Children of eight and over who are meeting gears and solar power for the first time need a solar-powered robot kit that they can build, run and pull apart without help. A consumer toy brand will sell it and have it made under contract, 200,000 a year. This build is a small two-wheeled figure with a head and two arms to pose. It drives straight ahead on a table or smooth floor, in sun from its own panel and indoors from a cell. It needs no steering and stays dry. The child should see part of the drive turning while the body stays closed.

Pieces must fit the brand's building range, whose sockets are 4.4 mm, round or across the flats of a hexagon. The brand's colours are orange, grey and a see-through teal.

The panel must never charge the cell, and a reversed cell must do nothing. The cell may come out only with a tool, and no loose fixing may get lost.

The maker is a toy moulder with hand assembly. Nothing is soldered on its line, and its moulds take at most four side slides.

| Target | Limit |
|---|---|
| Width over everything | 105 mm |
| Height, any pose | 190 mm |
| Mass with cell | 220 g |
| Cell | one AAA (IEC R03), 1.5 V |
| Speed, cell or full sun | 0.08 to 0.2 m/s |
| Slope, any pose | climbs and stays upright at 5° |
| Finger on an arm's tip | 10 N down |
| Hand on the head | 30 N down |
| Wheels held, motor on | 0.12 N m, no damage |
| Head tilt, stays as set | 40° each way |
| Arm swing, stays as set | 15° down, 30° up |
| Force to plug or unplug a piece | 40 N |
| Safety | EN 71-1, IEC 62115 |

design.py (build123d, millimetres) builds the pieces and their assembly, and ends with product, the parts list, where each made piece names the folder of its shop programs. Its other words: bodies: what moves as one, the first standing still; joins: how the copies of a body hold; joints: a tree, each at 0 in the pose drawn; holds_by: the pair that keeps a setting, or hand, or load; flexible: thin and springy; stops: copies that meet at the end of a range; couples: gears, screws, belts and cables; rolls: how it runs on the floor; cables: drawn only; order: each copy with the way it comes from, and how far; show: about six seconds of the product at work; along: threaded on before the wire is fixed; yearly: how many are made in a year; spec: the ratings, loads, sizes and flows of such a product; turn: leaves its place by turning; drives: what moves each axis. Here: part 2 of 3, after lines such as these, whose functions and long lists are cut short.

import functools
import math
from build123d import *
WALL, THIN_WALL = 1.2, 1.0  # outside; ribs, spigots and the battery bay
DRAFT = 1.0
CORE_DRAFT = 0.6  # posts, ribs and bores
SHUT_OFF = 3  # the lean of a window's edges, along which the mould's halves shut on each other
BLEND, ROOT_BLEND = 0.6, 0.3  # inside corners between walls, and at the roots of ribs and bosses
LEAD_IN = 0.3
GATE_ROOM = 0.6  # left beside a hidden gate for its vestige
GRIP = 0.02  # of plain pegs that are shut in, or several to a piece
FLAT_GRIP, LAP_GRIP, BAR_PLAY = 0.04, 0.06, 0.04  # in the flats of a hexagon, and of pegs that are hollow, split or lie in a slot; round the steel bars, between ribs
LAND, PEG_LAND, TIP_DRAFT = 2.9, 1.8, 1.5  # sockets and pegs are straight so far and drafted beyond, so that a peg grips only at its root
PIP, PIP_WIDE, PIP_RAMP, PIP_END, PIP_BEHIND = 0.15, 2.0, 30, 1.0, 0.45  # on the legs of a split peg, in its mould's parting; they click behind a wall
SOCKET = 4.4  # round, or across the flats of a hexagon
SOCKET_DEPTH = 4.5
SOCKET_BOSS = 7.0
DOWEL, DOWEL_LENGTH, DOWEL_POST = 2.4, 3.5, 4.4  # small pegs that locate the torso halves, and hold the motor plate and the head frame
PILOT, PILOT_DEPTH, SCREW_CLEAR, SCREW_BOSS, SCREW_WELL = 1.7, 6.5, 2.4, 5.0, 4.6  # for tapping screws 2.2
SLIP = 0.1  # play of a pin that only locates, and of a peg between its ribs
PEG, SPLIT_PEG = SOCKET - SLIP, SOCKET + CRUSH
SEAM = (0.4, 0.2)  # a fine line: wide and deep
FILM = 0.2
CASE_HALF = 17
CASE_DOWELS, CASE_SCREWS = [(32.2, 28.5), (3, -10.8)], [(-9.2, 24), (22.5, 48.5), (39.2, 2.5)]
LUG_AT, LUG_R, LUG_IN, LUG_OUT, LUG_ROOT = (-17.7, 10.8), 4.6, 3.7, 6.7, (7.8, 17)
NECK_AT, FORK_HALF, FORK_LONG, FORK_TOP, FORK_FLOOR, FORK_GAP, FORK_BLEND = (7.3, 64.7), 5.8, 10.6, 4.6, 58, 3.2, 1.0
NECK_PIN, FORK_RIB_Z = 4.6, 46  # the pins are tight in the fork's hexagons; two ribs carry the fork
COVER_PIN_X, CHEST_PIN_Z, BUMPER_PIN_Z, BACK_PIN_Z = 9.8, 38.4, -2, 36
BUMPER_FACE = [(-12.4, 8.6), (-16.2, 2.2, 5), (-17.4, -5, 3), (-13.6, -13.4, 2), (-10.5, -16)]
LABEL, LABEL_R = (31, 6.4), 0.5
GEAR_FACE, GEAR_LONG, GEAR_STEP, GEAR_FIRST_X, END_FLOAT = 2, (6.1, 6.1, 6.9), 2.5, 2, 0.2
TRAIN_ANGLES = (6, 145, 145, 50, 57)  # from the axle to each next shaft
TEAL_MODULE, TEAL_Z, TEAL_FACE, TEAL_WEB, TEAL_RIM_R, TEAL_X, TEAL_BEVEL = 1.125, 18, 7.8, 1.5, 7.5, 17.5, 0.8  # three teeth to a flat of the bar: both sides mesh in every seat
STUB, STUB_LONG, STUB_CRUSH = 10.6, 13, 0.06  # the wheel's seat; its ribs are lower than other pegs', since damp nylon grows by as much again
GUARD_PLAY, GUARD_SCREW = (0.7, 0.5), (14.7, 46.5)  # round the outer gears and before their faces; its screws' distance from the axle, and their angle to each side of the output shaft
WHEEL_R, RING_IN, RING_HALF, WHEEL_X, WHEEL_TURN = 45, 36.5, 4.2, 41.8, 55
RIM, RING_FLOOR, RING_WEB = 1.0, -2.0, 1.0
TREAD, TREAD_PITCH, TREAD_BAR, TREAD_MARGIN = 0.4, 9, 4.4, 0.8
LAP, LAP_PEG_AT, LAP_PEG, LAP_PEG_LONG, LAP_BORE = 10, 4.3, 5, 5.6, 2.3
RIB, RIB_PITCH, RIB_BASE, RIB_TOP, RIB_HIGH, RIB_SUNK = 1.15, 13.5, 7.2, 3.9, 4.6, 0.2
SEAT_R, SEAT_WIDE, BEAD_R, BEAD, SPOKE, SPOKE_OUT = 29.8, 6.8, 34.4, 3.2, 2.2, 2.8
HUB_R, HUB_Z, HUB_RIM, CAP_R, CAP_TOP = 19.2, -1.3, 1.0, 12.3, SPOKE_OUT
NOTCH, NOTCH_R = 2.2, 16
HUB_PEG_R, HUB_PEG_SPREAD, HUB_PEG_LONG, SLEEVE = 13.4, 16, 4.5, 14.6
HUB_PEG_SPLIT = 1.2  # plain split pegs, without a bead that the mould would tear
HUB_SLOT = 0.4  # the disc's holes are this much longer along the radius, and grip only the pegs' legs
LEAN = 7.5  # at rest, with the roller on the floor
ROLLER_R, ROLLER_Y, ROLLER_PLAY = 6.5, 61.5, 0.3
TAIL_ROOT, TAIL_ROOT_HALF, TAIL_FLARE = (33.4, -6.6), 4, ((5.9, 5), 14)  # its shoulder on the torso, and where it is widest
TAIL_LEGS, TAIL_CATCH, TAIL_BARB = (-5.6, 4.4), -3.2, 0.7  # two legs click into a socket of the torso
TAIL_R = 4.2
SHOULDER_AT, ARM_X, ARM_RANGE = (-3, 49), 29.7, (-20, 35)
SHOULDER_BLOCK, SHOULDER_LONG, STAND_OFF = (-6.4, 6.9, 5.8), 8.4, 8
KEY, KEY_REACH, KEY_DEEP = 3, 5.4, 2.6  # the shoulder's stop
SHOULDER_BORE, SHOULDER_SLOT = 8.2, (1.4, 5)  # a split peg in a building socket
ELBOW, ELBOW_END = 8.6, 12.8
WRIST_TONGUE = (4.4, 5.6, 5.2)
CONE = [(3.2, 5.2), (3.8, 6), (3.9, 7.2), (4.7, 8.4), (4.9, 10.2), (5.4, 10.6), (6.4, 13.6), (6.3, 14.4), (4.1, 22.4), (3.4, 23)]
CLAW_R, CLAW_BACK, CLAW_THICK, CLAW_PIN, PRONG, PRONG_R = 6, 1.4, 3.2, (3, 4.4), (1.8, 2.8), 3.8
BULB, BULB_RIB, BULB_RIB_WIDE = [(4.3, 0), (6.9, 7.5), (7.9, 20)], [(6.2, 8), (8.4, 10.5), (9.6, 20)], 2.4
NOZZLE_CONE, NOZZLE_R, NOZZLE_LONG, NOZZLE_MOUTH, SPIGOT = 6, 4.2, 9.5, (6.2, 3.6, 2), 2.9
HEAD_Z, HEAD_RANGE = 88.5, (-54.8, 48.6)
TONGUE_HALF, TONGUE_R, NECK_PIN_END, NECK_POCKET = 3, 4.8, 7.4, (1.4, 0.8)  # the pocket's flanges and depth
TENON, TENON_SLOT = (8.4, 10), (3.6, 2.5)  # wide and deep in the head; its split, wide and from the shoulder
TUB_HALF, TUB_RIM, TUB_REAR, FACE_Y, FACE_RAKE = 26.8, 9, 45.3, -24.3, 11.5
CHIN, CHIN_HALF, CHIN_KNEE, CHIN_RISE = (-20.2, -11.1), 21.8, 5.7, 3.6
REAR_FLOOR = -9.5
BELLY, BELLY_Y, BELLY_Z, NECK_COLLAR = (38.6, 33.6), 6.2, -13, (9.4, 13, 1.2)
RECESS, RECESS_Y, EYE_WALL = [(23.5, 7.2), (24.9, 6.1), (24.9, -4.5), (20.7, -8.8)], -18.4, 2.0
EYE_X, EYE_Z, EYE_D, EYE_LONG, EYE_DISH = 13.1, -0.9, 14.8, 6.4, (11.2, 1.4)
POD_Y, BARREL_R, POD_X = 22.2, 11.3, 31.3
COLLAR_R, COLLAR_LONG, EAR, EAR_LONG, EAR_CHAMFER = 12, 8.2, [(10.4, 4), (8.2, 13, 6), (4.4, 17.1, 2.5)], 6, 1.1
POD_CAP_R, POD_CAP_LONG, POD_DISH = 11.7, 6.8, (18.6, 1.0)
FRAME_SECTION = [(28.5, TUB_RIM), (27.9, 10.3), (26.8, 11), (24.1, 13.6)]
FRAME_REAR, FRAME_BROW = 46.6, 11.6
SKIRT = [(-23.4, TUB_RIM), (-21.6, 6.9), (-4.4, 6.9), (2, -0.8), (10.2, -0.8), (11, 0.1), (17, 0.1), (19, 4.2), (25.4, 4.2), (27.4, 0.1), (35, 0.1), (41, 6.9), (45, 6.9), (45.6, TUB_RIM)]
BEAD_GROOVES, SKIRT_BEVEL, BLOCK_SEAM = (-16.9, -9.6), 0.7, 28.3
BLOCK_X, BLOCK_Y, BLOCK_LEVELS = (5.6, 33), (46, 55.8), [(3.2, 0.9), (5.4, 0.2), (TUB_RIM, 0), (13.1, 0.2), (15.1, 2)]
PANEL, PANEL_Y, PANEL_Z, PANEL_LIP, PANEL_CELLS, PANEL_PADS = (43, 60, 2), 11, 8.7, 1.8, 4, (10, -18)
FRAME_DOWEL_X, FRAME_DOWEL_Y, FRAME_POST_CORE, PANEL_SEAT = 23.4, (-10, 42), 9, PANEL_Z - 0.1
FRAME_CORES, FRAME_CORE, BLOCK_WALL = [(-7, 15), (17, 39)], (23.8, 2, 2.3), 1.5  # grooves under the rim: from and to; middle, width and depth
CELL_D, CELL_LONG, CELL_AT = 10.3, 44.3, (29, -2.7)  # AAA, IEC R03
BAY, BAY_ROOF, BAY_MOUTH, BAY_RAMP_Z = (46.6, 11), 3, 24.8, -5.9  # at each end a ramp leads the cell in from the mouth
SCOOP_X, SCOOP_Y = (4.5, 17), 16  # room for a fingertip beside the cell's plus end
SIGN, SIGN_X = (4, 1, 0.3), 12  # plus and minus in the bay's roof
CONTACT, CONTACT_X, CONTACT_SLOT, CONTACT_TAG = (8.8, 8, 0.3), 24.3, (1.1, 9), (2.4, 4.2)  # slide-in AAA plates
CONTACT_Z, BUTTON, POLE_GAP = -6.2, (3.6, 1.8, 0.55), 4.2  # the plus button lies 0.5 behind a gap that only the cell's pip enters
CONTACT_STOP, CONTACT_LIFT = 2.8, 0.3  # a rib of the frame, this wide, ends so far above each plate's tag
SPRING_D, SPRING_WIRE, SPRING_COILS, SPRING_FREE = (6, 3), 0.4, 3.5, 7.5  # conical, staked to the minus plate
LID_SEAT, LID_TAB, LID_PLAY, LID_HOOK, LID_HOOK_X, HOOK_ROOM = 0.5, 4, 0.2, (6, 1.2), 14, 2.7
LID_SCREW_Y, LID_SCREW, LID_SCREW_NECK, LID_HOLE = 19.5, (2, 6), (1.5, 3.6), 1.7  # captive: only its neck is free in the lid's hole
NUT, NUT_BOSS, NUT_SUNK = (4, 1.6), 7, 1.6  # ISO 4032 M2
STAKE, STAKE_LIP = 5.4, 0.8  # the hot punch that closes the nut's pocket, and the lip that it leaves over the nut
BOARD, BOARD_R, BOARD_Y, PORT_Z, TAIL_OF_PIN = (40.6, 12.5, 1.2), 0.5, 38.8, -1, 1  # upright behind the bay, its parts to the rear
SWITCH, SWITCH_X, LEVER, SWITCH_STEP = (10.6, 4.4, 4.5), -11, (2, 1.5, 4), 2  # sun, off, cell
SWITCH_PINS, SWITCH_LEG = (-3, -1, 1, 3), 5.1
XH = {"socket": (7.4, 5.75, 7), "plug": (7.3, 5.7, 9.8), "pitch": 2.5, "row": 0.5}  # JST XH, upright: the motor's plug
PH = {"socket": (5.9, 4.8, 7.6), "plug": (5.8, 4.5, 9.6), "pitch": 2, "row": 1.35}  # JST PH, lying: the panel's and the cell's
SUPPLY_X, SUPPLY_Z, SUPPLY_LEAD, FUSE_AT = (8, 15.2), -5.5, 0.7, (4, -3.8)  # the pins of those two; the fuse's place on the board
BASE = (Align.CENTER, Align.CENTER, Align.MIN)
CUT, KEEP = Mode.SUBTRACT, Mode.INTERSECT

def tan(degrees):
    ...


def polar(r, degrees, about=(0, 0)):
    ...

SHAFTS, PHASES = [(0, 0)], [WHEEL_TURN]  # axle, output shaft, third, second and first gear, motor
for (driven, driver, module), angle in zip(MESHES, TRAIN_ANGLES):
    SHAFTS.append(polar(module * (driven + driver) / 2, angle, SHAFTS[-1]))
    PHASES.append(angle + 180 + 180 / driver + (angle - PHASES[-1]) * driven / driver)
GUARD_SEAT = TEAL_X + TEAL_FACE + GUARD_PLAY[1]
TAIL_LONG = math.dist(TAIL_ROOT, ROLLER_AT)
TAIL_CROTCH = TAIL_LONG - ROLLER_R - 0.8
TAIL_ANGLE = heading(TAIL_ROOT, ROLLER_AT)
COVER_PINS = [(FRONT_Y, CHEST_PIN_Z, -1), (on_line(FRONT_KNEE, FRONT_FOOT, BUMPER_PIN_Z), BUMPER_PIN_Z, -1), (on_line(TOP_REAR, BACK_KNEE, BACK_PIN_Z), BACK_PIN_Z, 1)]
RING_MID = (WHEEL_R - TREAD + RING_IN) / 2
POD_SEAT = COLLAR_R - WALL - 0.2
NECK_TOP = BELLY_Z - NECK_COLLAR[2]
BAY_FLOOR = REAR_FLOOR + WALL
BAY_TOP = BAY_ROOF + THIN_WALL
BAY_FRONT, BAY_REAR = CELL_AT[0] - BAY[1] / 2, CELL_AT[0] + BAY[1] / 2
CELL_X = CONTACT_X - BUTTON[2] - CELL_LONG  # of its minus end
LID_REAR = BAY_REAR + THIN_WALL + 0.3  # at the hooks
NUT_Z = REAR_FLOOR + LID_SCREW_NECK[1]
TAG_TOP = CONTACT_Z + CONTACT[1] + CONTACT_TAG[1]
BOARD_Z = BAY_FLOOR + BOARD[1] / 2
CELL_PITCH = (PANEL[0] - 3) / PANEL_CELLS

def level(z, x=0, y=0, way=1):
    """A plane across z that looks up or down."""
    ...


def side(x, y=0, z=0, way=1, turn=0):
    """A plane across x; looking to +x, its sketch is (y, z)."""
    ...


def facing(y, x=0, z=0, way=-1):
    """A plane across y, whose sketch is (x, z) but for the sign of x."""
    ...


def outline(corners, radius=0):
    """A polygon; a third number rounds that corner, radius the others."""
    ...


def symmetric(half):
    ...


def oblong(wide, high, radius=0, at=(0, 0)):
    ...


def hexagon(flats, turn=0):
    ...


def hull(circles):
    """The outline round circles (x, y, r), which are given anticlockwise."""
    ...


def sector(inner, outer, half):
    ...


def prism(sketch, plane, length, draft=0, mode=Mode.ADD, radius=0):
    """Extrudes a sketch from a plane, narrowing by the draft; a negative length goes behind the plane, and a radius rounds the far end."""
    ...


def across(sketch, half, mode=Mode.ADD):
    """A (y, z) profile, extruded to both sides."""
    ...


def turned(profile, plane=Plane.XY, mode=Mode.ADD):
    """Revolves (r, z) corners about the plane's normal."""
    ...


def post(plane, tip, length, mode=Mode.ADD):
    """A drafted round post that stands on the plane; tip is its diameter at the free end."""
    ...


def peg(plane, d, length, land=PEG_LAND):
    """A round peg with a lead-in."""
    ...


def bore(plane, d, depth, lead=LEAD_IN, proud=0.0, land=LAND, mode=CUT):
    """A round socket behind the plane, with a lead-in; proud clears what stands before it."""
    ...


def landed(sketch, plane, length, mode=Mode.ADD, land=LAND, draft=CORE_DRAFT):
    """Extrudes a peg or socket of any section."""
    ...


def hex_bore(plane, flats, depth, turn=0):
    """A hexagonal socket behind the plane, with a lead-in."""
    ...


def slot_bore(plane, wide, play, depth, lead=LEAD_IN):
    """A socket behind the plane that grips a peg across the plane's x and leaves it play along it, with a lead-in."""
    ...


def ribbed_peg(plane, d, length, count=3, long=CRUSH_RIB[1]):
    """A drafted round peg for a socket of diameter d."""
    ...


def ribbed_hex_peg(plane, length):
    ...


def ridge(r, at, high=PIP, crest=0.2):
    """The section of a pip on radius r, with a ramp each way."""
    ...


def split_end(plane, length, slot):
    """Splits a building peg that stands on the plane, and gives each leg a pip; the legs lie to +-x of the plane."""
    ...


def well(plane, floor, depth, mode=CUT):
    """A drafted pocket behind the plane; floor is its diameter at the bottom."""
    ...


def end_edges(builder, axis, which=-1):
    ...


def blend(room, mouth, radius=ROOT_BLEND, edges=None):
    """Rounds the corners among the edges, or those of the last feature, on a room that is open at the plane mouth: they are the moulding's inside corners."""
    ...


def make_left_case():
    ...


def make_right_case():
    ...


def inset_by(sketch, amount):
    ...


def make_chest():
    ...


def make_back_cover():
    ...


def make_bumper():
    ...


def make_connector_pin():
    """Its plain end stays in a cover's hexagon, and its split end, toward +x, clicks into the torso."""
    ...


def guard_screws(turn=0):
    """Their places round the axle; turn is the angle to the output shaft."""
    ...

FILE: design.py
def make_gear_guard():
    """Covers the two gears outside the torso, on either side; z runs outward from its seat, and x from the axle to the output shaft."""
    foot, gear, boss = CASE_HALF + 2 * SLIP - GUARD_SEAT, TEAL_MODULE * (TEAL_Z / 2 + 1) + GUARD_PLAY[0], SCREW_BOSS / 2 + GUARD_PLAY[0]
    low, high = guard_screws()
    shell = lambda out: hull([(0, 0, gear + out), (*low, boss + out), (TEAL_MODULE * TEAL_Z, 0, gear + out), (*high, boss + out)])
    with BuildPart() as guard:
        prism(shell(WALL), level(foot), WALL - foot, DRAFT, radius=BLEND)
        prism(shell(0), level(foot), -foot, DRAFT, CUT, ROOT_BLEND)
        bore(level(WALL), SLEEVE + 1, WALL)  # the wheel's sleeve passes through
        for at in (low, high):
            bore(level(WALL, *at), SCREW_CLEAR, WALL, 0.1)
    return guard.part


# ---- Wheels
def zigzag_rib(inner):
    """One bracket of the ring's side pattern, standing on the inner or on the outer rim."""
    foot, way = (RING_IN + RIM, 1) if inner else (WHEEL_R - TREAD - RIM, -1)
    half = [(RIB_BASE / 2, -0.6), (RIB_TOP / 2, RIB_HIGH)], [(RIB_BASE / 2 - 1.1 * RIB, -0.6), (RIB_TOP / 2 - 0.75 * RIB, RIB_HIGH - RIB)]
    return outline([(foot + way * v, u) for u, v in symmetric(half[0]) + symmetric(half[1])[::-1]])


def spoke_slot():
    with BuildPart() as seat:
        mouth = level(-RING_HALF, way=-1)
        prism(oblong(BEAD_R - SEAT_R + 0.5, SPOKE + 0.3, at=((BEAD_R + SEAT_R - 0.5) / 2, 0)), mouth, -RING_HALF - SPOKE_OUT, CORE_DRAFT)
        bore(level(-RING_HALF, BEAD_R, way=-1), BEAD, RING_HALF + SPOKE_OUT, mode=Mode.ADD)
    return seat.part


def ring_pockets(span):
    """What the zigzag ribs leave open between the ring's rims."""
    with BuildSketch() as pockets:
        add(sector(RING_IN + RIM, WHEEL_R - TREAD - RIM, span))
        for k in range(-2, 3):
            add(zigzag_rib(k % 2 == 0), rotation=k * RIB_PITCH, mode=CUT)
        fillet(pockets.vertices(), ROOT_BLEND + 0.1)
    return pockets.faces()


def ring_arc(outer_span):
    """A quarter of the ring; its outer half ends at +-outer_span, so that it laps its neighbours."""
    tread = WHEEL_R - TREAD
    with BuildPart() as arc:
        for way, span, bar in ((1, outer_span, RING_HALF - TREAD_MARGIN), (-1, 45, RING_HALF)):
            prism(sector(RING_IN, tread, span - 0.05), Plane.XY, way * RING_HALF, DRAFT)
            prism(outline([(SEAT_R, -SEAT_WIDE / 2, 2.6), (RING_IN + 0.6, -SEAT_WIDE / 2), (RING_IN + 0.6, SEAT_WIDE / 2), (SEAT_R, SEAT_WIDE / 2, 2.6)]), Plane.XY, way * RING_HALF, DRAFT)
            for k in range(-6, 6):
                if abs(angle := (k + 0.5) * TREAD_PITCH) < span - 2:
                    prism(sector(tread - 0.5, WHEEL_R, math.degrees(TREAD_BAR / 2 / WHEEL_R)), Plane.XY.rotated((0, 0, angle)), way * bar, DRAFT)
        # Deep pockets between the ribs outside, and the same pattern in low relief inside
        span, relief = min(outer_span, 45) - 1.6, RING_HALF + RING_FLOOR - RING_WEB
        prism(sector(RING_IN + RIM, tread - RIM, span), level(RING_HALF), -RIB_SUNK, mode=CUT)
        for pocket in ring_pockets(span):
            prism(pocket, level(RING_HALF - RIB_SUNK), RING_FLOOR + RIB_SUNK - RING_HALF, CORE_DRAFT, CUT, ROOT_BLEND)
        prism(sector(RING_IN + RIM, tread - RIM, 45 - 1.6), level(-RING_HALF), relief, CORE_DRAFT, CUT)
        for k in range(-2, 3):
            prism(zigzag_rib(k % 2 == 0), level(relief - RING_HALF).rotated((0, 0, k * RIB_PITCH)), RIB_SUNK - relief, CORE_DRAFT)
        add(spoke_slot(), mode=CUT)
    return arc.part


def make_peg_arc():
    with BuildPart() as arc:
        add(ring_arc(45 - LAP))
        for way in (-1, 1):
            at = polar(RING_MID, way * (45 - LAP_PEG_AT))
            peg(level(0, *at), LAP_PEG + LAP_GRIP, LAP_PEG_LONG)
            bore(level(LAP_PEG_LONG, *at), LAP_BORE, LAP_PEG_LONG + 1, 0.2)
    return arc.part


def make_eye_arc():
    with BuildPart() as arc:
        add(ring_arc(45 + LAP))
        for way in (-1, 1):
            angle = way * (45 + LAP_PEG_AT)
            at = polar(RING_MID, angle)
            turned([(0, 0), (3.9, 0), (3.6, 0.4), (0, 0.4)], level(RING_HALF, *at))
            hex_bore(level(0, *at, way=-1), LAP_PEG, LAP_PEG_LONG, 30 - angle)
    return arc.part


def hub_pegs():
    return [polar(HUB_PEG_R, 45 + 90 * k + way * HUB_PEG_SPREAD) for k in range(4) for way in (-1, 1)]


def hub_notches():
    for k in range(4):
        prism(oblong(6, NOTCH, at=(NOTCH_R + 3, 0)), level(-6).rotated((0, 0, 45 + 90 * k)), 12, mode=CUT)


def make_hub():
    top, rim = HUB_Z + WALL, HUB_R - WALL
    with BuildPart() as hub:
        turned([(0, CAP_TOP), (CAP_R - 0.2, CAP_TOP, 0.6), (CAP_R, top), (rim, top), (rim + 0.1, top + HUB_RIM), (HUB_R - 0.1, top + HUB_RIM), (HUB_R, HUB_Z),
                (CAP_R - WALL, HUB_Z), (CAP_R - WALL - 0.1, CAP_TOP - WALL), (0, CAP_TOP - WALL)])
        hub_notches()
        for k in range(4):
            plane = level(HUB_Z).rotated((0, 0, 90 * k))
            prism(oblong(BEAD_R - CAP_R + 0.8, SPOKE, at=((BEAD_R + CAP_R - 0.8) / 2, 0)), plane, SPOKE_OUT - HUB_Z, CORE_DRAFT)
            prism(oblong(BEAD_R - HUB_R - 0.3, SPOKE, at=((BEAD_R + HUB_R + 0.3) / 2, 0)), plane, -RING_HALF - HUB_Z, CORE_DRAFT)
            peg(level(-RING_HALF, *polar(BEAD_R, 90 * k)), BEAD + GRIP, RING_HALF + SPOKE_OUT)
        for turn in (45, 135):  # a cross stiffens the cap
            prism(oblong(2 * CAP_R - 2, 0.9), level(CAP_TOP - WALL).rotated((0, 0, turn)), -1.2)
        for at in hub_pegs():
            peg(level(HUB_Z, *at, way=-1), SOCKET + LAP_GRIP, HUB_PEG_LONG)
            prism(oblong(SOCKET + 0.6, HUB_PEG_SPLIT), Plane((*at, HUB_Z), (*at, 0), (0, 0, 1)), -HUB_PEG_LONG, -CORE_DRAFT, CUT)
    return hub.part


def make_hub_disc():
    low, rim, end = HUB_Z - WALL, HUB_R - WALL, TEAL_X + TEAL_FACE - WHEEL_X
    with BuildPart() as disc:
        turned([(0, HUB_Z), (HUB_R, HUB_Z), (HUB_R - 0.1, low - HUB_RIM), (rim + 0.1, low - HUB_RIM), (rim, low), (SLEEVE / 2 + 0.2, low, 0.6), (SLEEVE / 2, end), (0, end)])
        hub_notches()
        hex_bore(level(end, way=-1), STUB, HUB_Z - end)
        for at in hub_pegs():
            slot_bore(Plane((*at, HUB_Z), (*at, 0), (0, 0, 1)), SOCKET, HUB_SLOT, WALL, 0.2)
    return disc.part


# ---- Tail
def tail_hollow():
    """Cores the tail from below, and frees its legs."""
    inner, (tip, root), (shoulder, wide) = TAIL_ROOT_HALF - WALL, TAIL_LEGS, TAIL_FLARE
    half = [(tip - 1, inner), (shoulder[0] + WALL, inner), (shoulder[0] + 2 * WALL, shoulder[1] - WALL + 0.4), (wide + 0.4, LUG_OUT - WALL), (TAIL_CROTCH - WALL, LUG_OUT - WALL)]
    with BuildPart() as hollow:
        prism(outline(half + [(x, -y) for x, y in reversed(half)]), level(-TAIL_R), 2 * TAIL_R - 1.5, CORE_DRAFT)
        prism(oblong(root - tip + 1, 2 * inner - 0.4, at=((root + tip - 1) / 2, 0)), level(TAIL_R - 1.5), 1.5, CORE_DRAFT)
    return hollow.part


def make_tail_fork():
    end, tip, (shoulder, wide) = TAIL_LONG + TAIL_R + 1, TAIL_LEGS[0], TAIL_FLARE
    crest, lean = TAIL_CATCH - TAIL_BARB, TAIL_R * tan(SHUT_OFF)
    barb = [(tip, TAIL_ROOT_HALF - LEAD_IN), (crest - 0.3, TAIL_ROOT_HALF + TAIL_BARB), (crest, TAIL_ROOT_HALF + TAIL_BARB), (TAIL_CATCH, TAIL_ROOT_HALF)]
    half = [*barb, (shoulder[0], TAIL_ROOT_HALF), shoulder, (wide, LUG_OUT), (end, LUG_OUT), (end, LUG_IN), (TAIL_CROTCH, LUG_IN)]
    with BuildPart() as fork:
        for way in (-1, 1):
            prism(outline(half + [(x, -y) for x, y in reversed(half)]), Plane.XY, way * (TAIL_R + 0.5), CORE_DRAFT)
        prism(outline([(tip - lean, -TAIL_R, 1.5), (TAIL_LONG + TAIL_R, -TAIL_R, TAIL_R - 0.1), (TAIL_LONG + TAIL_R, TAIL_R, TAIL_R - 0.1), (tip + lean, TAIL_R, 1.5)]), facing(10), 20, mode=KEEP)
        add(tail_hollow(), mode=CUT)
        for way in (-1, 1):
            bore(facing(way * LUG_OUT, TAIL_LONG, way=way), SOCKET, LUG_OUT - LUG_IN + 0.2)
    return fork.part


def make_tail_roller():
    r, half = (SOCKET - SLIP + ROLLER_PLAY) / 2, LUG_IN - ROLLER_PLAY
    upper = [(r + LEAD_IN, half), (r + 1.2, half), (r + 1.4, half - 1.2), (ROLLER_R - 1.4, half - 1.2), (ROLLER_R - 1.2, half), (ROLLER_R - 0.1, half, 0.7)]
    with BuildPart() as roller:
        turned([(r, half - LEAD_IN), *upper, (ROLLER_R, 0), *[(c[0], -c[1], *c[2:]) for c in reversed(upper)], (r, LEAD_IN - half)])
    return roller.part


# ---- Arms
def make_upper_arm():
    inner, outer, high = SHOULDER_BLOCK
    end, seat, corner = SHOULDER_LONG / 2, CASE_HALF + END_FLOAT - ARM_X, 1.3
    root, long = side(seat, way=-1), END_FLOAT + SHOULDER_BORE + PIP_BEHIND + PIP_END
    with BuildPart() as arm:
        for way in (-1, 1):
            prism(outline([(inner, -high, 2), (outer, -high, 5.2), (outer, high, 5.2), (inner, high, 2)]), Plane.XY, way * end, DRAFT)
        chamfer(end_edges(arm, Axis.Z) + end_edges(arm, Axis.Z, 0), 1.1)
        e = ELBOW / 2
        prism(outline(symmetric([(e - corner, -e), (e, corner - e), (e, e - corner), (e - corner, e)])), level(end), ELBOW_END - end, DRAFT)
        chamfer(end_edges(arm, Axis.Z), 1.0)
        turned([(0, 0), (STAND_OFF / 2 - 0.3, 0), (STAND_OFF / 2, 0.3), (STAND_OFF / 2, inner + 1.5 - seat), (0, inner + 1.5 - seat)], side(seat))
        prism(oblong(2 * KEY_DEEP, KEY), level(0, seat), -KEY_REACH, DRAFT)
        r, legs, split = (SOCKET - SLIP / 2) / 2, SPLIT_PEG / 2, long - SHOULDER_SLOT[1]  # the solid root bears the arm, and the legs spring against the socket
        turned([(0, 0), (SOCKET / 2, 0), (SOCKET / 2, END_FLOAT + LAND), (r, split), (legs, split + 2 * LEAD_IN), (legs, long - LEAD_IN), (legs - LEAD_IN, long), (0, long)], root)
        split_end(root, long, SHOULDER_SLOT)
        hex_bore(level(ELBOW_END), SOCKET, SOCKET_DEPTH + GATE_ROOM)
        # Cored from behind
        prism(oblong(9, 7.4, 2.5), level(-end), SHOULDER_LONG - 2, DRAFT, CUT)
        start = seat + KEY_DEEP + WALL
        prism(oblong(-start - 3, 3.6, 0.8, ((start - 3) / 2, 0)), level(-end), end + 1.8, DRAFT, CUT)
        post(level(end - 2), SOCKET, ELBOW_END - SOCKET_DEPTH - end + 0.3, CUT)
    return arm.part


def make_left_forearm():
    wide, high, long = WRIST_TONGUE
    with BuildPart() as forearm:
        turned([(0, CONE[0][1]), *CONE, (0, CONE[-1][1])])
        prism(oblong(wide + 0.4, high, 0.8), level(long), -long, CORE_DRAFT)
        ribbed_hex_peg(level(0, way=-1), SOCKET_DEPTH)
        bore(level(CONE[-1][1]), SOCKET, SOCKET_DEPTH)
        post(level(CONE[-1][1] - SOCKET_DEPTH, way=-1), SOCKET - 0.5, CONE[-1][1] - SOCKET_DEPTH - long - 2, CUT)
    return forearm.part


def make_claw():
    with BuildPart() as claw:
        turned([(0, 0), (CONE[-1][0], 0), (CLAW_R, CLAW_BACK), (CLAW_R - 0.1, CLAW_THICK, 0.7), (0, CLAW_THICK)])
        ribbed_peg(level(0, way=-1), SOCKET, SOCKET_DEPTH - 0.3)
        post(level(-SOCKET_DEPTH + 0.3), 2, SOCKET_DEPTH + 0.8, CUT)
        post(level(CLAW_THICK), *CLAW_PIN)
        for k in range(4):
            post(level(CLAW_THICK, *polar(PRONG_R, 90 * k)), *PRONG)
    return claw.part


def bulb_ribs(profile, z, length):
    """Four ribs along the right forearm, cut from a revolved profile."""
    w, reach = BULB_RIB_WIDE / 2, BULB_RIB[-1][0] + 1
    with BuildPart() as ribs:
        prism(outline([(x * c - y * s, x * s + y * c) for c, s in ((1, 0), (0, 1), (-1, 0), (0, -1)) for x, y in ((reach, -w), (reach, w), (w, w))]), level(z), length, DRAFT)
        turned([(0, profile[0][1]), *profile, (0, profile[-1][1])], mode=KEEP)
    return ribs.part


def make_right_forearm():
    r, end = BULB[-1]
    with BuildPart() as forearm:
        turned([(0, 0), BULB[0], (*BULB[1], 25), BULB[2], (0, end)])
        add(bulb_ribs(BULB_RIB, end, -end))
        hollow = [(BULB[0][0] - 1, WALL), (BULB[1][0] - WALL, BULB[1][1], 15), (r - WALL - 0.3, end - SPIGOT), (r - WALL, end - SPIGOT), (r - WALL, end)]
        turned([(0, WALL), *hollow, (0, end)], mode=CUT)
        ribbed_hex_peg(level(0, way=-1), SOCKET_DEPTH)
    return forearm.part


def make_nozzle():
    r, rib = BULB[-1][0], BULB_RIB[-1][0]
    seat = r - WALL
    with BuildPart() as nozzle:
        turned([(0, 0), (r, 0), (NOZZLE_R, NOZZLE_CONE), (NOZZLE_R - 0.1, NOZZLE_LONG, 0.6), (0, NOZZLE_LONG)])
        add(bulb_ribs([(rib, 0), (rib - 0.3, 1.8), (rib - 2.6, 5), (NOZZLE_R - 0.5, NOZZLE_CONE + 0.6)], 0, NOZZLE_LONG))
        ribbed_peg(level(0, way=-1), 2 * seat, SPIGOT, 4)
        turned([(0, -SPIGOT), (seat - 1.2, -SPIGOT), (seat - 1.3, 1.4), (2.8, NOZZLE_CONE - 0.8), (0, NOZZLE_CONE - 0.8)], mode=CUT)
        mouth, floor, deep = NOZZLE_MOUTH
        turned([(0, 0), (mouth / 2, 0), (floor / 2, -deep), (0, -deep)], level(NOZZLE_LONG), CUT)
    return nozzle.part


# ---- Head
def make_neck_link():
    """A tongue between the fork's ears, and a split tenon whose pips click over the socket in the head."""
    top, (flange, deep), (wide, seat) = HEAD_Z + NECK_TOP - NECK_AT[1], NECK_POCKET, TENON
    long, edge = seat + PIP_BEHIND + PIP_END, wide / 2 - (seat - PEG_LAND) * tan(CORE_DRAFT)
    pocket = [(TONGUE_R - flange, 3.6), (TONGUE_R - flange, top - WALL), (wide / 2 - flange, top - WALL), (wide / 2 - flange, top + TENON_SLOT[1] + 0.5)]
    with BuildPart() as link:
        across(outline(symmetric([(TONGUE_R, -TONGUE_R, TONGUE_R - 0.2), (TONGUE_R, top)])), TONGUE_HALF)
        landed(oblong(2 * TONGUE_HALF, wide), level(top), long, land=PEG_LAND)
        chamfer(end_edges(link, Axis.Z), LEAD_IN)
        prism(oblong(TENON_SLOT[0], long, 1, (0, top + TENON_SLOT[1] + long / 2)), side(-TONGUE_HALF), 2 * TONGUE_HALF, mode=CUT)
        for way in (-1, 1):
            across(outline([(way * y, z) for y, z in ridge(edge, top + long - PIP_END)]), PIP_WIDE)
            prism(outline(symmetric(pocket)), side(way * TONGUE_HALF), -way * deep, DRAFT, CUT)
            peg(side(way * TONGUE_HALF, way=way), NECK_PIN, NECK_PIN_END - TONGUE_HALF, land=LAND)
            post(side(way * NECK_PIN_END, way=-way), 1.2, NECK_PIN_END - 0.8, CUT)
    return link.part


def tub_body(inset):
    """The head's lower shell: a faceted jaw, a cross barrel, a belly and a flat floor behind."""
    half, rear = TUB_HALF - inset, TUB_REAR - inset
    front = RECESS_Y + inset if inset else FACE_Y - 1
    with BuildPart() as body:
        jaw = Plane((0, *CHIN), (1, 0, 0), (0, *polar(-1, CHIN_RISE))).offset(8)
        slope = (TUB_HALF - CHIN_HALF) / CHIN_KNEE
        prism(outline(symmetric([(CHIN_HALF - inset / 2, inset), (CHIN_HALF - inset / 2 + 10 * slope, inset + 10), (32, 30)])), jaw, CHIN[0] - POD_Y - 8)
        across(oblong(TUB_REAR, 30, at=(POD_Y + TUB_REAR / 2 - 1, REAR_FLOOR + inset + 15)), 32)
        across(hull([(POD_Y, 0, BARREL_R - inset), (POD_Y, 10, BARREL_R - inset)]), 32)
        wide, long = BELLY[0] - 2 * inset, BELLY[1] - 2 * inset
        loft([level(BELLY_Z + inset + z) * oblong(wide + dx, long + dy, at=(0, BELLY_Y)) for z, dx, dy in ((0, 0, 0), (1.5, 1.6, 5), (6, 2.4, 6))], ruled=True)
        prism(oblong(2 * half, rear - front, 1.2, (0, (front + rear) / 2)), level(TUB_RIM), -30, DRAFT, KEEP)
    return body.part


def face_plane():
    return Plane((0, FACE_Y, TUB_RIM), (1, 0, 0), (0, *polar(-1, FACE_RAKE)))


def face_recess():
    with BuildPart() as recess:
        prism(outline(symmetric(RECESS)), facing(FACE_Y), FACE_Y - RECESS_Y, 2, radius=ROOT_BLEND)
    return recess.part


def lid_outline(play):
    """The battery lid, with a tab over its screw and the scoop and an ear at each hook; or the opening that takes it."""
    x, front, rear, tab, ear = BAY_MOUTH - play, BAY_FRONT - LID_SEAT + play, BAY_REAR + LID_SEAT - play, SCOOP_Y - LID_SEAT + play, LID_HOOK[0] / 2 + LID_PLAY - play
    ears = [(way * LID_HOOK_X + u, v) for way in (1, -1) for u, v in ((ear, rear), (ear, LID_REAR - play), (-ear, LID_REAR - play), (-ear, rear))]
    left, right = SCOOP_X[1] + LID_SEAT - play, play - LID_TAB
    return outline([(x, front), (x, rear), *ears, (-x, rear), (-x, front), (right, front), (right, tab, 2), (left, tab, 2), (left, front)])


def bay_profile(x, z, top):
    """Along the bay, as (x, z): a ramp from the mouth to x at height z, and upright from there."""
    return outline(symmetric([(BAY_MOUTH, BAY_FLOOR), (x, z), *([(x - (top - z) * tan(CORE_DRAFT), top)] if top > z else [])]))


def pole_gaps():
    """The side of each pole, and the gap in the bay's end wall through which it reaches its contact."""
    return (1, POLE_GAP), (-1, SPRING_D[0] + LEAD_IN)


def bay_outline(half, out=0.0):
    """The bay and its scoop in plan; out takes in their walls."""
    (start, end), front, rear, scoop = SCOOP_X, BAY_FRONT - out, BAY_REAR + out, SCOOP_Y - out
    return outline([(half, front), (half, rear), (-half, rear), (-half, front), (start - out, front, 1.5 - out), (start - out, scoop, 3 + out), (end + out, scoop, 3 + out), (end + out, front, 1.5 - out)])


def bay_room():
    """The cell's bay and all else that opens downward from it."""
    with BuildPart() as room:
        prism(bay_outline(BAY_MOUTH + 0.5), level(BAY_FLOOR), BAY_ROOF - BAY_FLOOR, CORE_DRAFT)
        prism(bay_profile(BAY[0] / 2, BAY_RAMP_Z, BAY_ROOF), facing(BAY_REAR + 1), BAY_REAR - SCOOP_Y + 2, mode=KEEP)
        blend(room, level(BAY_FLOOR, way=-1), BLEND, room.edges())
        for way, gap in pole_gaps():
            ramp = [(BAY[0] / 2 - 1, BAY_FLOOR), (BAY_MOUTH, BAY_FLOOR), (CONTACT_X, CONTACT_Z), (BAY[0] / 2 - 1, CONTACT_Z)]
            prism(outline([(way * x, z) for x, z in ramp]), facing(CELL_AT[0] + gap / 2), gap)
            prism(oblong(LID_HOOK[0] + 2 * LID_PLAY, 2, at=(way * LID_HOOK_X, LID_REAR - 1)), level(BAY_FLOOR), HOOK_ROOM)
        long, wide, high = SIGN
        for x, size in ((-SIGN_X, (long, wide)), (SIGN_X, (long, wide)), (SIGN_X, (wide, long))):
            prism(oblong(*size, at=(x, CELL_AT[0])), level(BAY_ROOF), -high, mode=CUT)
    return room.part


def lid_opening():
    with BuildPart() as opening:
        prism(lid_outline(0), level(BAY_FLOOR), BELLY_Z - BAY_FLOOR, -CORE_DRAFT)
    return opening.part


def hook_seats():
    with BuildPart() as seats:
        for way in (-1, 1):
            prism(oblong(LID_HOOK[0] + 2 * LID_PLAY, 2, at=(way * LID_HOOK_X, LID_REAR + 0.5)), level(BAY_FLOOR), 2)
    return seats.part


def contact_slots():
    """Each contact drops in from above, with its lead on."""
    with BuildPart() as slots:
        for way, gap in pole_gaps():
            reach = SPRING_FREE + 0.5 if way < 0 else 1.5
            prism(oblong(*CONTACT_SLOT, at=(way * (CONTACT_X + CONTACT_SLOT[0] / 2), CELL_AT[0])), level(CONTACT_Z), BAY_TOP + ROOT_BLEND - CONTACT_Z, -CORE_DRAFT)
            prism(oblong(reach + 0.3, gap, at=(way * (CONTACT_X + (0.3 - reach) / 2), CELL_AT[0])), level(CONTACT_Z), BAY_TOP - CONTACT_Z, -SHUT_OFF)
    return slots.part


def tenon_socket():
    with BuildPart() as socket:
        landed(oblong(2 * TONGUE_HALF - GRIP, TENON[0] - GRIP, at=(0, NECK_AT[0])), level(NECK_TOP), TENON[1])
    return socket.part


def rear_ports():
    """The openings for the switch's lever and the motor's socket: x, wide and high."""
    return (SWITCH_X, LEVER[0] + 2 * SWITCH_STEP + 1, LEVER[1] + 1), (0, XH["socket"][0] + 2 * SLIP, XH["socket"][1] + 2 * SLIP)


def rear_notches():
    """The board drops in with its lever and socket in these."""
    with BuildPart() as notches:
        for x, wide, high in rear_ports():
            prism(oblong(wide, 3, at=(x, TUB_REAR - WALL / 2)), level(PORT_Z - high / 2), TUB_RIM - PORT_Z + high / 2, -SHUT_OFF)
    return notches.part


def neck_web():
    """The neck's socket in plan, with its ribs to the sides, the face and the lid's nut."""
    rib, x, end, r = (THIN_WALL + 0.1) / 2, TONGUE_HALF + 1.5, TENON[0] / 2 + 1.5, BLEND - 0.1
    quarter = [(x, end - WALL - rib, r), (TUB_HALF, end - WALL - rib), (TUB_HALF, end - WALL + rib), (x, end - WALL + rib, r), (x, end), (rib, end, r)]
    front, rear = [[(c[0], NECK_AT[0] + way * c[1], *c[2:]) for c in quarter[::way]] for way in (-1, 1)]
    return outline(symmetric([(rib, RECESS_Y), *front, *rear, (rib, LID_SCREW_Y)]))

def tub_room():
    """The inside of the tub, round all that stands in it."""
    rim, board_end = level(TUB_RIM), BOARD[0] / 2 - 0.2
    with BuildPart() as room:
        add(tub_body(WALL))
        blend(room, rim, BLEND, room.edges())

        def stand(sketch, top, foot=BELLY_Z, radius=ROOT_BLEND):
            prism(sketch, level(foot), top - foot, CORE_DRAFT, CUT)
            if radius:
                blend(room, rim, radius)

        # The bay, on a plinth round the lid's opening; the neck's socket; the boss of the lid's nut
        ledge, r = LID_SEAT + WALL, BLEND + 0.1
        start, end, front, rear, tab = -LID_TAB - WALL, BELLY[0] / 2 + 0.5, BAY_FRONT - ledge, BAY_REAR + ledge, SCOOP_Y - ledge
        plinth = outline([(TUB_HALF, front), (TUB_HALF, rear), (-TUB_HALF, rear), (-TUB_HALF, front), (start, front, r), (start, tab, 3), (end, tab), (end, front, r)])
        stand(plinth, BAY_FLOOR + WALL, radius=BLEND - 0.1)
        stand(bay_outline(TUB_HALF, THIN_WALL), BAY_TOP, BAY_FLOOR)
        stand(neck_web(), NECK_TOP + TENON[1])
        start, end, front = -NUT_BOSS / 2, SCOOP_X[0] + 3, LID_SCREW_Y - NUT_BOSS / 2
        stand(outline([(start, CELL_AT[0]), (start, front, 2.5), (end, front), (end, CELL_AT[0])]), NUT_Z + NUT[1] + NUT_SUNK, BAY_FLOOR, 0)
        for way in (-1, 1):
            stand(oblong(SOCKET_BOSS, 2 * EYE_WALL + 0.4, at=(way * EYE_X, RECESS_Y)), EYE_Z + SOCKET_BOSS / 2)  # the eye's seat
            stand(oblong(THIN_WALL, 7, at=(way * 4, CELL_AT[0] - 1)), PANEL_SEAT, BAY_TOP)  # backs the panel when a finger presses on it
            for y, behind in zip(FRAME_DOWEL_Y, (0, 2)):  # the frame's posts; the rear one fills its corner
                stand(oblong(8, DOWEL_POST + 0.2 + behind, 1.2, (way * (FRAME_DOWEL_X + 1.6), y + behind / 2)), PANEL_SEAT)
            # Ribs back the board at the plug and hold its ends; its slot is cut through their feet
            for x, wide, wall, radius in ((3.4, WALL, BAY_REAR, ROOT_BLEND), (board_end, WALL, BAY_REAR, ROOT_BLEND), (board_end + 0.7, WALL + 1.4, TUB_REAR, 0)):
                end = BOARD_Y - BOARD[2] / 2
                stand(oblong(wide, abs(wall - end), at=(way * x, (wall + end) / 2)), BAY_FLOOR + BOARD[1] - 2, BAY_FLOOR, radius)
        prism(oblong(BOARD[0] + 4, BOARD[2] + 2 * SLIP, at=(0, BOARD_Y - BOARD[2] / 2)), level(BAY_FLOOR), BOARD[1], -CORE_DRAFT)
    return room.part


@functools.cache
def moulded_tub():
    """The tub as it leaves the mould, with the nut's pocket open."""
    with BuildPart() as tub:
        add(tub_body(0))
        prism(oblong(80, 80), face_plane(), 10, mode=CUT)
        for way in (-1, 1):  # bevels beside the face, and the barrel's ends that carry the pods
            prism(outline([(way * (TUB_HALF - 0.7), 0.4), (way * (TUB_HALF + 0.5), -5), (way * (TUB_HALF + 0.5), 0.4)]), Plane(face_plane().origin, (1, 0, 0), -face_plane().y_dir).offset(-3), 30, mode=CUT)
            end = side(way * POD_X, POD_Y, way=way, turn=-90)
            prism(sector(BARREL_R - WALL, BARREL_R, 90), end, TUB_HALF - 1 - POD_X)
            post(end.offset(TUB_HALF - 1 - POD_X), SOCKET_BOSS, POD_X - TUB_HALF + 1)
            fillet(min(tub.edges(Select.LAST), key=lambda edge: abs(edge.center().X)), BLEND)
        prism(oblong(*NECK_COLLAR[:2], 1.5, (0, NECK_AT[0])), level(BELLY_Z), -NECK_COLLAR[2], 25)
        for pocket in (face_recess(), tenon_socket(), bay_room(), lid_opening(), hook_seats(), contact_slots(), rear_notches()):
            add(pocket, mode=CUT)
        prism(oblong(PANEL[0] + 0.4, PANEL[1] + 0.4, at=(0, PANEL_Y)), level(PANEL_SEAT), PANEL[2], mode=CUT)
        bore(level(BAY_FLOOR, 0, LID_SCREW_Y, -1), SCREW_CLEAR, NUT_Z - BAY_FLOOR)
        hex_bore(level(NUT_Z + NUT[1] + NUT_SUNK, 0, LID_SCREW_Y), NUT[0] - FLAT_GRIP, NUT[1] + NUT_SUNK, 90)
        for way in (-1, 1):
            bore(facing(RECESS_Y, way * EYE_X, EYE_Z), SOCKET, EYE_WALL + 0.6)
            hex_bore(side(way * POD_X, POD_Y, way=way), SOCKET, SOCKET_DEPTH)
            for y in FRAME_DOWEL_Y:
                bore(seat := level(PANEL_SEAT, way * FRAME_DOWEL_X, y), DOWEL, DOWEL_LENGTH + 0.5)
                well(seat.offset(-DOWEL_LENGTH), DOWEL - 0.4, FRAME_POST_CORE)
        add(tub_room(), mode=CUT)
    return tub.part


def make_head_tub():
    """The pocket's rim is heat-staked over the lid's nut, which so stays in when the screw is out or pushes on it."""
    over_nut, pilot, punch = level(NUT_Z + NUT[1], 0, LID_SCREW_Y), SCREW_CLEAR / 2, STAKE / 2
    with BuildPart() as tub:
        add(moulded_tub())
        turned([(pilot, 0), (punch, 0), (punch, STAKE_LIP), (pilot, STAKE_LIP)], over_nut)
        post(over_nut.offset(NUT_SUNK).reverse(), STAKE, NUT_SUNK - STAKE_LIP, CUT)
    return tub.part


def make_head_frame():
    """Pressed onto the tub at the factory; it carries no wire, and keeps the panel on its seats."""
    top, lip = FRAME_SECTION[-1][1], PANEL_Z + PANEL[2]
    window = PANEL[0] - 2 * PANEL_LIP, PANEL[1] - 2 * PANEL_LIP
    nose = FACE_Y - 0.3
    with BuildPart() as frame:
        prism(outline(symmetric(FRAME_SECTION)), facing(FRAME_REAR), FRAME_REAR - nose)
        across(outline([(nose, TUB_RIM), (FRAME_REAR, TUB_RIM), (FRAME_REAR - 1.6, top), (nose + 3.8, top), (nose + 0.1, TUB_RIM + 0.6)]), 30, KEEP)
        for way in (-1, 1):  # side skirts
            with BuildPart():
                outer, inner = FRAME_SECTION[0][0], TUB_HALF + 0.2
                skirt, bevel = outline([*SKIRT, (SKIRT[-1][0], top), (SKIRT[0][0], top)]), side(way * (outer - SKIRT_BEVEL))
                prism(skirt, bevel, -way * 2)
                prism(skirt, bevel, way * SKIRT_BEVEL, 40)
                prism(outline([(way * inner, TUB_RIM), (way * outer, TUB_RIM), (way * (outer - 0.15), -2), (way * (inner + 0.15), -2)]), facing(FRAME_REAR), FRAME_REAR - nose, mode=KEEP)
            prism(outline([(way * (TUB_HALF - 1), nose - 0.5), (way * 30, nose + 4.5), (way * 30, nose - 0.5)]), level(0), 20, mode=CUT)
            for y in BEAD_GROOVES:
                prism(outline([(way * (outer - 0.6), y), (way * (outer + 0.4), y - 0.9), (way * (outer + 0.4), y + 0.9)]), level(0), 20, mode=CUT)
        # The window slopes down to the panel, and opens forward over the brow
        loft([level(z) * oblong(window[0] + 2 * out, window[1] + 2 * out, at=(0, PANEL_Y)) for z, out in ((lip, 0), (FRAME_BROW, 0.1), (top, 3.1))], ruled=True, mode=CUT)
        prism(outline(symmetric([(window[0] / 2 + 3.1, FRAME_BROW), (window[0] / 2 + 3.6, top + 0.1)])), facing(PANEL_Y - window[1] / 2 + 0.5), 10, mode=CUT)
        prism(oblong(PANEL[0] + 0.4, PANEL[1] + 0.4, at=(0, PANEL_Y)), level(TUB_RIM), lip - TUB_RIM, DRAFT, CUT)
        wide, long, roof = BLOCK_X[1] - BLOCK_X[0], BLOCK_Y[1] - BLOCK_Y[0], BLOCK_LEVELS[-1][0] - WALL
        for way in (-1, 1):  # rear blocks, hollow from below
            at = way * sum(BLOCK_X) / 2, sum(BLOCK_Y) / 2
            loft([level(z) * oblong(wide - 2 * inset, long - 2 * inset, at=at) for z, inset in BLOCK_LEVELS], ruled=True)
            with BuildPart(mode=CUT):  # the seam of its end cap
                prism(oblong(SEAM[0], long + 0.2, at=(way * BLOCK_SEAM, at[1])), level(TUB_RIM), top)
                loft([level(z - SEAM[1]) * oblong(wide, long - 2 * (inset + SEAM[1]), at=at) for z, inset in [(TUB_RIM, 0), *BLOCK_LEVELS[3:]]], ruled=True, mode=CUT)
            prism(oblong(wide - 6, 2.2, at=(way * (BLOCK_X[0] + wide / 2 - 2), BLOCK_Y[0] - 0.4)), level(TUB_RIM + 0.5), 3, DRAFT)  # a web ties it to the frame
            prism(oblong(wide - 2 * BLOCK_WALL - 0.6, long - 2 * BLOCK_WALL - 0.6, 0.6, at), level(BLOCK_LEVELS[0][0]), roof - BLOCK_LEVELS[0][0], DRAFT, CUT)
            for start, end in FRAME_CORES:
                prism(oblong(FRAME_CORE[1], end - start, 0.6, (way * FRAME_CORE[0], (start + end) / 2)), level(TUB_RIM), FRAME_CORE[2], DRAFT, CUT)
            root = TUB_RIM + FRAME_CORE[2]  # a rib keeps the contact down in its slot as the cell is pushed in
            prism(oblong(CONTACT_STOP, THIN_WALL, at=(way * FRAME_CORE[0], CELL_AT[0])), level(root), TAG_TOP + CONTACT_LIFT - root, CORE_DRAFT)
            for y in FRAME_DOWEL_Y:
                ribbed_peg(level(TUB_RIM, way * FRAME_DOWEL_X, y, -1), DOWEL, DOWEL_LENGTH + TUB_RIM - PANEL_SEAT, long=LAND - 0.2)
        for x, wide, high in rear_ports():  # tongues shut the tub's notches, and the one over the socket holds the board down
            loft([level(z) * oblong(wide - SLIP + 2 * (z - PORT_Z + high / 2) * tan(SHUT_OFF), WALL + 0.1 - 2 * (TUB_RIM - z) * tan(CORE_DRAFT), at=(x, TUB_REAR - WALL / 2 - 0.1))
                  for z in (PORT_Z + high / 2, TUB_RIM)], ruled=True)
    return frame.part


def make_eye():
    r, (dish, deep) = EYE_D / 2, EYE_DISH
    floor, long = EYE_LONG - deep, EYE_WALL + 1.6
    with BuildPart() as eye:
        turned([(0, floor), (dish / 2, floor), (dish / 2 + 0.3, EYE_LONG, 0.3), (r - 0.12, EYE_LONG, 0.9), (r, 0), (r - WALL, 0), (r - WALL - 0.1, floor - WALL), (0, floor - WALL)])
        post(level(floor - WALL, way=-1), SOCKET + WALL, floor - WALL)
        ribbed_peg(level(0, way=-1), SOCKET, long)
        post(level(-long), 2.1, long + floor - WALL, CUT)
    return eye.part


def make_pod_collar():
    """z runs outward from the barrel's end, y is up."""
    with BuildPart() as collar:
        ear = outline(symmetric(EAR))
        prism(ear, level(EAR_CHAMFER), -EAR_CHAMFER, 45)
        prism(ear, level(EAR_CHAMFER), EAR_LONG - 2 * EAR_CHAMFER, DRAFT)
        prism(inset_by(ear, (EAR_LONG - 2 * EAR_CHAMFER) * tan(DRAFT)), level(EAR_LONG - EAR_CHAMFER), EAR_CHAMFER, 45)
        turned([(0, 0), (COLLAR_R - 0.3, 0), (COLLAR_R, EAR_CHAMFER), (COLLAR_R - 0.13, COLLAR_LONG - 0.4), (COLLAR_R - 0.5, COLLAR_LONG), (0, COLLAR_LONG)])
        step = COLLAR_LONG - SPIGOT
        turned([(0, WALL), (POD_SEAT - 0.3, WALL), (POD_SEAT - 0.2, step), (POD_SEAT, step), (POD_SEAT, COLLAR_LONG), (0, COLLAR_LONG)], mode=CUT)
        prism(sector(BARREL_R - WALL, BARREL_R, 89.5), Plane.XY.rotated((0, 0, 90)), FRAME_SECTION[0][0] + 0.3 - POD_X)
        ribbed_hex_peg(level(0, way=-1), SOCKET_DEPTH - LEAD_IN)
        well(level(LEAD_IN - SOCKET_DEPTH, way=-1), 2, SOCKET_DEPTH - LEAD_IN)
        prism(oblong(8, 1.8, 0.5, (0, BARREL_R + 1.1)), Plane.XY, EAR_LONG - WALL, DRAFT, CUT)  # cores the ear
    return collar.part


def make_pod_cap():
    dish, deep = POD_DISH
    floor, room = POD_CAP_LONG - deep, POD_SEAT - THIN_WALL - SLIP
    with BuildPart() as cap:
        turned([(0, floor), (dish / 2, floor), (dish / 2 + 0.5, POD_CAP_LONG), (POD_CAP_R - 0.12, POD_CAP_LONG, 0.9), (POD_CAP_R, 0), (0, 0)])
        ribbed_peg(level(0, way=-1), 2 * POD_SEAT, SPIGOT, 6)
        turned([(0, -SPIGOT), (room, -SPIGOT), (room - 0.1, floor - WALL), (0, floor - WALL)], mode=CUT)
    return cap.part


def round_sticker(dish):
    with BuildPart() as sticker:
        Cylinder(dish / 2 - 0.1, FILM, align=BASE)
    return sticker.part


def make_eye_sticker():
    return round_sticker(EYE_DISH[0])


def make_pod_sticker():
    return round_sticker(POD_DISH[0])


def make_bumper_sticker():
    with BuildPart() as sticker:
        prism(oblong(*LABEL, LABEL_R), Plane.XY, FILM)
    return sticker.part


def panel_strips(wide):
    with BuildSketch() as strips:
        with GridLocations(CELL_PITCH, 0, PANEL_CELLS, 1):
            Rectangle(wide, PANEL[1] - 3)
    return level(PANEL[2]) * strips.sketch


def panel_pads(mode):
    with Locations(*[(way * PANEL_PADS[0], PANEL_PADS[1]) for way in (-1, 1)]):
        Cylinder(2, 0.1, align=BASE, mode=mode)


def make_solar_panel():
    with BuildPart() as panel:
        prism(oblong(*PANEL[:2], 1), Plane.XY, PANEL[2])
        extrude(panel_strips(CELL_PITCH - 0.4), -0.3, mode=CUT)
        panel_pads(CUT)
    return panel.part


def make_solar_cells():
    with BuildPart() as cells:
        extrude(panel_strips(CELL_PITCH - 0.4), -0.3)
        extrude(panel_strips(0.3), -0.3, mode=CUT)
    return cells.part


def make_solar_conductors():
    with BuildPart() as conductors:
        extrude(panel_strips(0.3), -0.3)
        panel_pads(Mode.ADD)
    return conductors.part


def make_cell():
    r, shoulder = CELL_D / 2, CELL_LONG - 1.2
    with BuildPart() as cell:
        turned([(0, 0), (r - 0.4, 0), (r, 0.5), (r, shoulder - 0.5), (r - 0.4, shoulder), (1.85, shoulder), (1.85, CELL_LONG), (0, CELL_LONG)])
    return cell.part


def make_battery_lid():
    with BuildPart() as lid:
        prism(lid_outline(LID_PLAY), level(REAR_FLOOR), WALL)
        with Locations((0, LID_SCREW_Y, BAY_FLOOR)):
            Hole(LID_HOLE / 2)
        wide, reach = LID_HOOK
        edge, under = LID_REAR - LID_PLAY, BAY_FLOOR + LID_PLAY
        hook = outline([(edge - 1.5, BAY_FLOOR), (edge, BAY_FLOOR), (edge, under), (edge + reach, under), (edge + reach, under + 1), (edge - 1.5, under + 1)])
        for way in (-1, 1):  # hooks over the opening's rear edge
            prism(hook, side(way * LID_HOOK_X - wide / 2), wide)
    return lid.part


def contact_plate():
    """A slide-in battery plate, facing +z at the cell's axis: its turned edges and barbs grip in the slot, and its tag points up, along y."""
    (wide, high, thick), foot, slot = CONTACT, CONTACT_Z - CELL_AT[1], CONTACT_SLOT[1] / 2
    barb = [(wide / 2, foot + 0.8), (slot + 0.06, foot + 2.4), (slot + 0.06, foot + 3), (wide / 2, foot + 3)]
    with BuildPart() as plate:
        prism(outline(symmetric([(wide / 2 - 0.5, foot), *barb, (wide / 2, foot + high)])), Plane.XY, -CONTACT_SLOT[0])
        prism(oblong(wide - 2 * thick, 2 * high), level(-thick), -CONTACT_SLOT[0], mode=CUT)
        prism(oblong(*CONTACT_TAG, at=(0, foot + high + CONTACT_TAG[1] / 2)), Plane.XY, -thick)
    return plate.part


def make_plus_contact():
    foot, tip, high = BUTTON
    with BuildPart() as contact:
        add(contact_plate())
        Cone(foot / 2, tip / 2, high, align=BASE)
    return contact.part


def make_minus_contact():
    """Its spring is drawn as the cell squeezes it."""
    (foot, tip), high = [(d - SPRING_WIRE) / 2 for d in SPRING_D], CELL_X + CONTACT_X
    coil = Helix(high / SPRING_COILS, high, foot, cone_angle=-math.degrees(math.atan((foot - tip) / high)))
    with BuildPart() as contact:
        with BuildSketch(Plane(coil @ 0, z_dir=coil % 0)):
            Circle(SPRING_WIRE / 2)
        sweep(path=coil, is_frenet=True)
        add(contact_plate())
    return contact.part


def make_switch_board():
    """Its middle is the origin, and its x runs toward the robot's right."""
    with BuildPart() as board:
        prism(oblong(*BOARD[:2], BOARD_R), Plane.XY, BOARD[2])
        for places, d in board_holes():
            with Locations(*[(x, y, BOARD[2]) for x, y in places]):
                Hole(d / 2)
    return board.part


def board_holes():
    """The switch's pins and legs, and the pins of the motor's and the two supply sockets, each with their hole."""
    port, supply = PORT_Z - BOARD_Z, SUPPLY_Z - BOARD_Z
    return [([(x - SWITCH_X, port) for x in SWITCH_PINS], 0.9), ([(way * SWITCH_LEG - SWITCH_X, port) for way in (-1, 1)], 1.3),
            ([(way * XH["pitch"] / 2, port + XH["row"]) for way in (-1, 1)], 1.0), ([(way * PH["pitch"] / 2 - x, supply) for x in SUPPLY_X for way in (1, -1)], 0.75)]


def solder_pins(places, size):
    for at in places:
        prism(oblong(*size, at=at), Plane.XY, -BOARD[2] - TAIL_OF_PIN)


def make_switch():
    long, wide, high = SWITCH
    with BuildPart() as switch:
        Box(long, wide, high, align=BASE)
        prism(oblong(LEVER[0] + 2 * SWITCH_STEP + 0.1, LEVER[1] + 0.2), level(high), -1, mode=CUT)
        solder_pins([(x, 0) for x in SWITCH_PINS], (0.6, 0.4))
        solder_pins([(way * SWITCH_LEG, 0) for way in (-1, 1)], (0.3, 1.1))
    return switch.part


def make_switch_lever():
    with BuildPart() as lever:
        prism(oblong(*LEVER[:2]), level(SWITCH[2] - 0.95), LEVER[2] + 0.95)
    return lever.part


def keyed(kind, play=0.0):
    """A plug's section, with the rib that lets it in one way round only."""
    x, y = kind["socket"][0] / 2 - 0.6 + play, kind["socket"][1] / 2 - 0.6 + play
    return outline(symmetric([(x, -y), (x, y), (0.5 + play, y), (0.5 + play, y + 0.3)]))


def socket_shell(kind, plane):
    wide, high, long = kind["socket"]
    prism(oblong(wide, high), plane, long)
    prism(keyed(kind, -0.01), plane.offset(long), 2.4 - long, mode=CUT)


def plug(kind):
    """Its origin is the foot of its socket; the leads leave its end."""
    (wide, high, end), mouth = kind["plug"], kind["socket"][2]
    with BuildPart() as housing:
        prism(keyed(kind), level(2.4), end - 2.4)
        prism(oblong(wide, high), level(end), (mouth - end) / 2)  # the flange by which it is pulled
    return housing.part


def make_motor_socket():
    with BuildPart() as socket:
        socket_shell(XH, Plane.XY)
        solder_pins([(way * XH["pitch"] / 2, XH["row"]) for way in (-1, 1)], (0.64, 0.64))
    return socket.part


def supply_seat():
    """Where a lying socket's shell begins, from the middle of its pins; it opens along y."""
    return Plane((0, -PH["row"], PH["socket"][1] / 2), (-1, 0, 0), (0, 1, 0))


def make_supply_socket():
    with BuildPart() as socket:
        socket_shell(PH, supply_seat())
        solder_pins([(way * PH["pitch"] / 2, 0) for way in (-1, 1)], (0.5, 0.5))
    return socket.part


def make_motor_plug():
    return plug(XH)


def make_supply_plug():
    return plug(PH)


def cross_recess(top, wide):
    for turn in (0, 90):
        prism(oblong(wide, wide / 4), level(top).rotated((0, 0, turn)), -top / 2, mode=CUT)


def make_long_screw():
    with BuildPart() as screw:
        turned([(0, -PILOT_DEPTH), (0.2, -PILOT_DEPTH), (1.1, 1.76 - PILOT_DEPTH), (1.1, 0), (2.1, 0), (2.1, 1.06), (1.4, 1.83), (0, 1.83)])
        cross_recess(1.83, 2)
    return screw.part


def make_lid_screw():
    (d, long), (neck, free) = LID_SCREW, LID_SCREW_NECK
    with BuildPart() as screw:
        turned([(0, -long), (d / 2 - 0.25, -long), (d / 2, 0.25 - long), (d / 2, -free), (neck / 2, -free), (neck / 2, 0), (d, 0), (d, 0.7), (1.2, 1.6), (0, 1.6)])
        cross_recess(1.6, 2)
    return screw.part


def make_lid_nut():
    with BuildPart() as nut:
        prism(hexagon(NUT[0]), Plane.XY, NUT[1])
        Cylinder(LID_SCREW[0] / 2, NUT[1], align=BASE, mode=CUT)
    return nut.part


# ---- Places
SIDES = (1, -1)
TORSO = Pos(0, 0, WHEEL_R) * Rot(-LEAN, 0, 0)
HEAD = TORSO * Pos(0, 0, HEAD_Z)


def on_shaft(k, x, way=1, turn=0):
    return TORSO * side(way * x, *SHAFTS[k], way=way, turn=PHASES[k] + turn).location


def on_arm(way, reach=0):
    return TORSO * Plane((way * ARM_X, SHOULDER_AT[0] - reach, SHOULDER_AT[1]), (way, 0, 0), (0, -1, 0)).location


def on_pod(way, reach=0):
    return HEAD * Plane((way * (POD_X + reach), POD_Y, 0), (0, way, 0), (way, 0, 0)).location


def on_eye(way, reach=0):
    return HEAD * facing(RECESS_Y - reach, way * EYE_X, EYE_Z).location


def on_board(x=0, z=BOARD_Z, y=BOARD_Y):
    return HEAD * facing(y, x, z, 1).location


def on_pole(way):
    return HEAD * Plane((way * CONTACT_X, *CELL_AT), (0, -way, 0), (-way, 0, 0)).location


TAIL = TORSO * Plane((0, *TAIL_ROOT), (0, *polar(1, TAIL_ANGLE)), (0, *polar(1, TAIL_ANGLE + 90))).location
LONG_SCREWS = [side(-WALL, *at, way=-1) for at in CASE_SCREWS] + [side(way * (GUARD_SEAT + WALL), *at, way=way) for way in SIDES for at in guard_screws(TRAIN_ANGLES[0])]
LABEL_FROM, LABEL_TO = Vector(0, *BUMPER_FACE[2][:2]), Vector(0, *BUMPER_FACE[3][:2])
LABEL_AT = TORSO * Plane((LABEL_FROM + LABEL_TO) / 2, (1, 0, 0), (LABEL_TO - LABEL_FROM).cross(Vector(1, 0, 0))).location

if __name__ == "__main__":
    made = functools.cache(lambda make: make())
    assembly = Compound(children=[
        TORSO * make_left_case(),  # Left case-1
        TORSO * make_right_case(),  # Right case-1
        TORSO * make_chest(),  # Chest-1
        TORSO * make_back_cover(),  # Back cover-1
        TORSO * make_bumper(),  # Bumper-1
        LABEL_AT * make_bumper_sticker(),  # Bumper sticker-1
        *[TORSO * Pos(s * COVER_PIN_X, y, z) * Rot(0, 0, -way * 90) * made(make_connector_pin) for y, z, way in COVER_PINS for s in SIDES],  # Connector pin
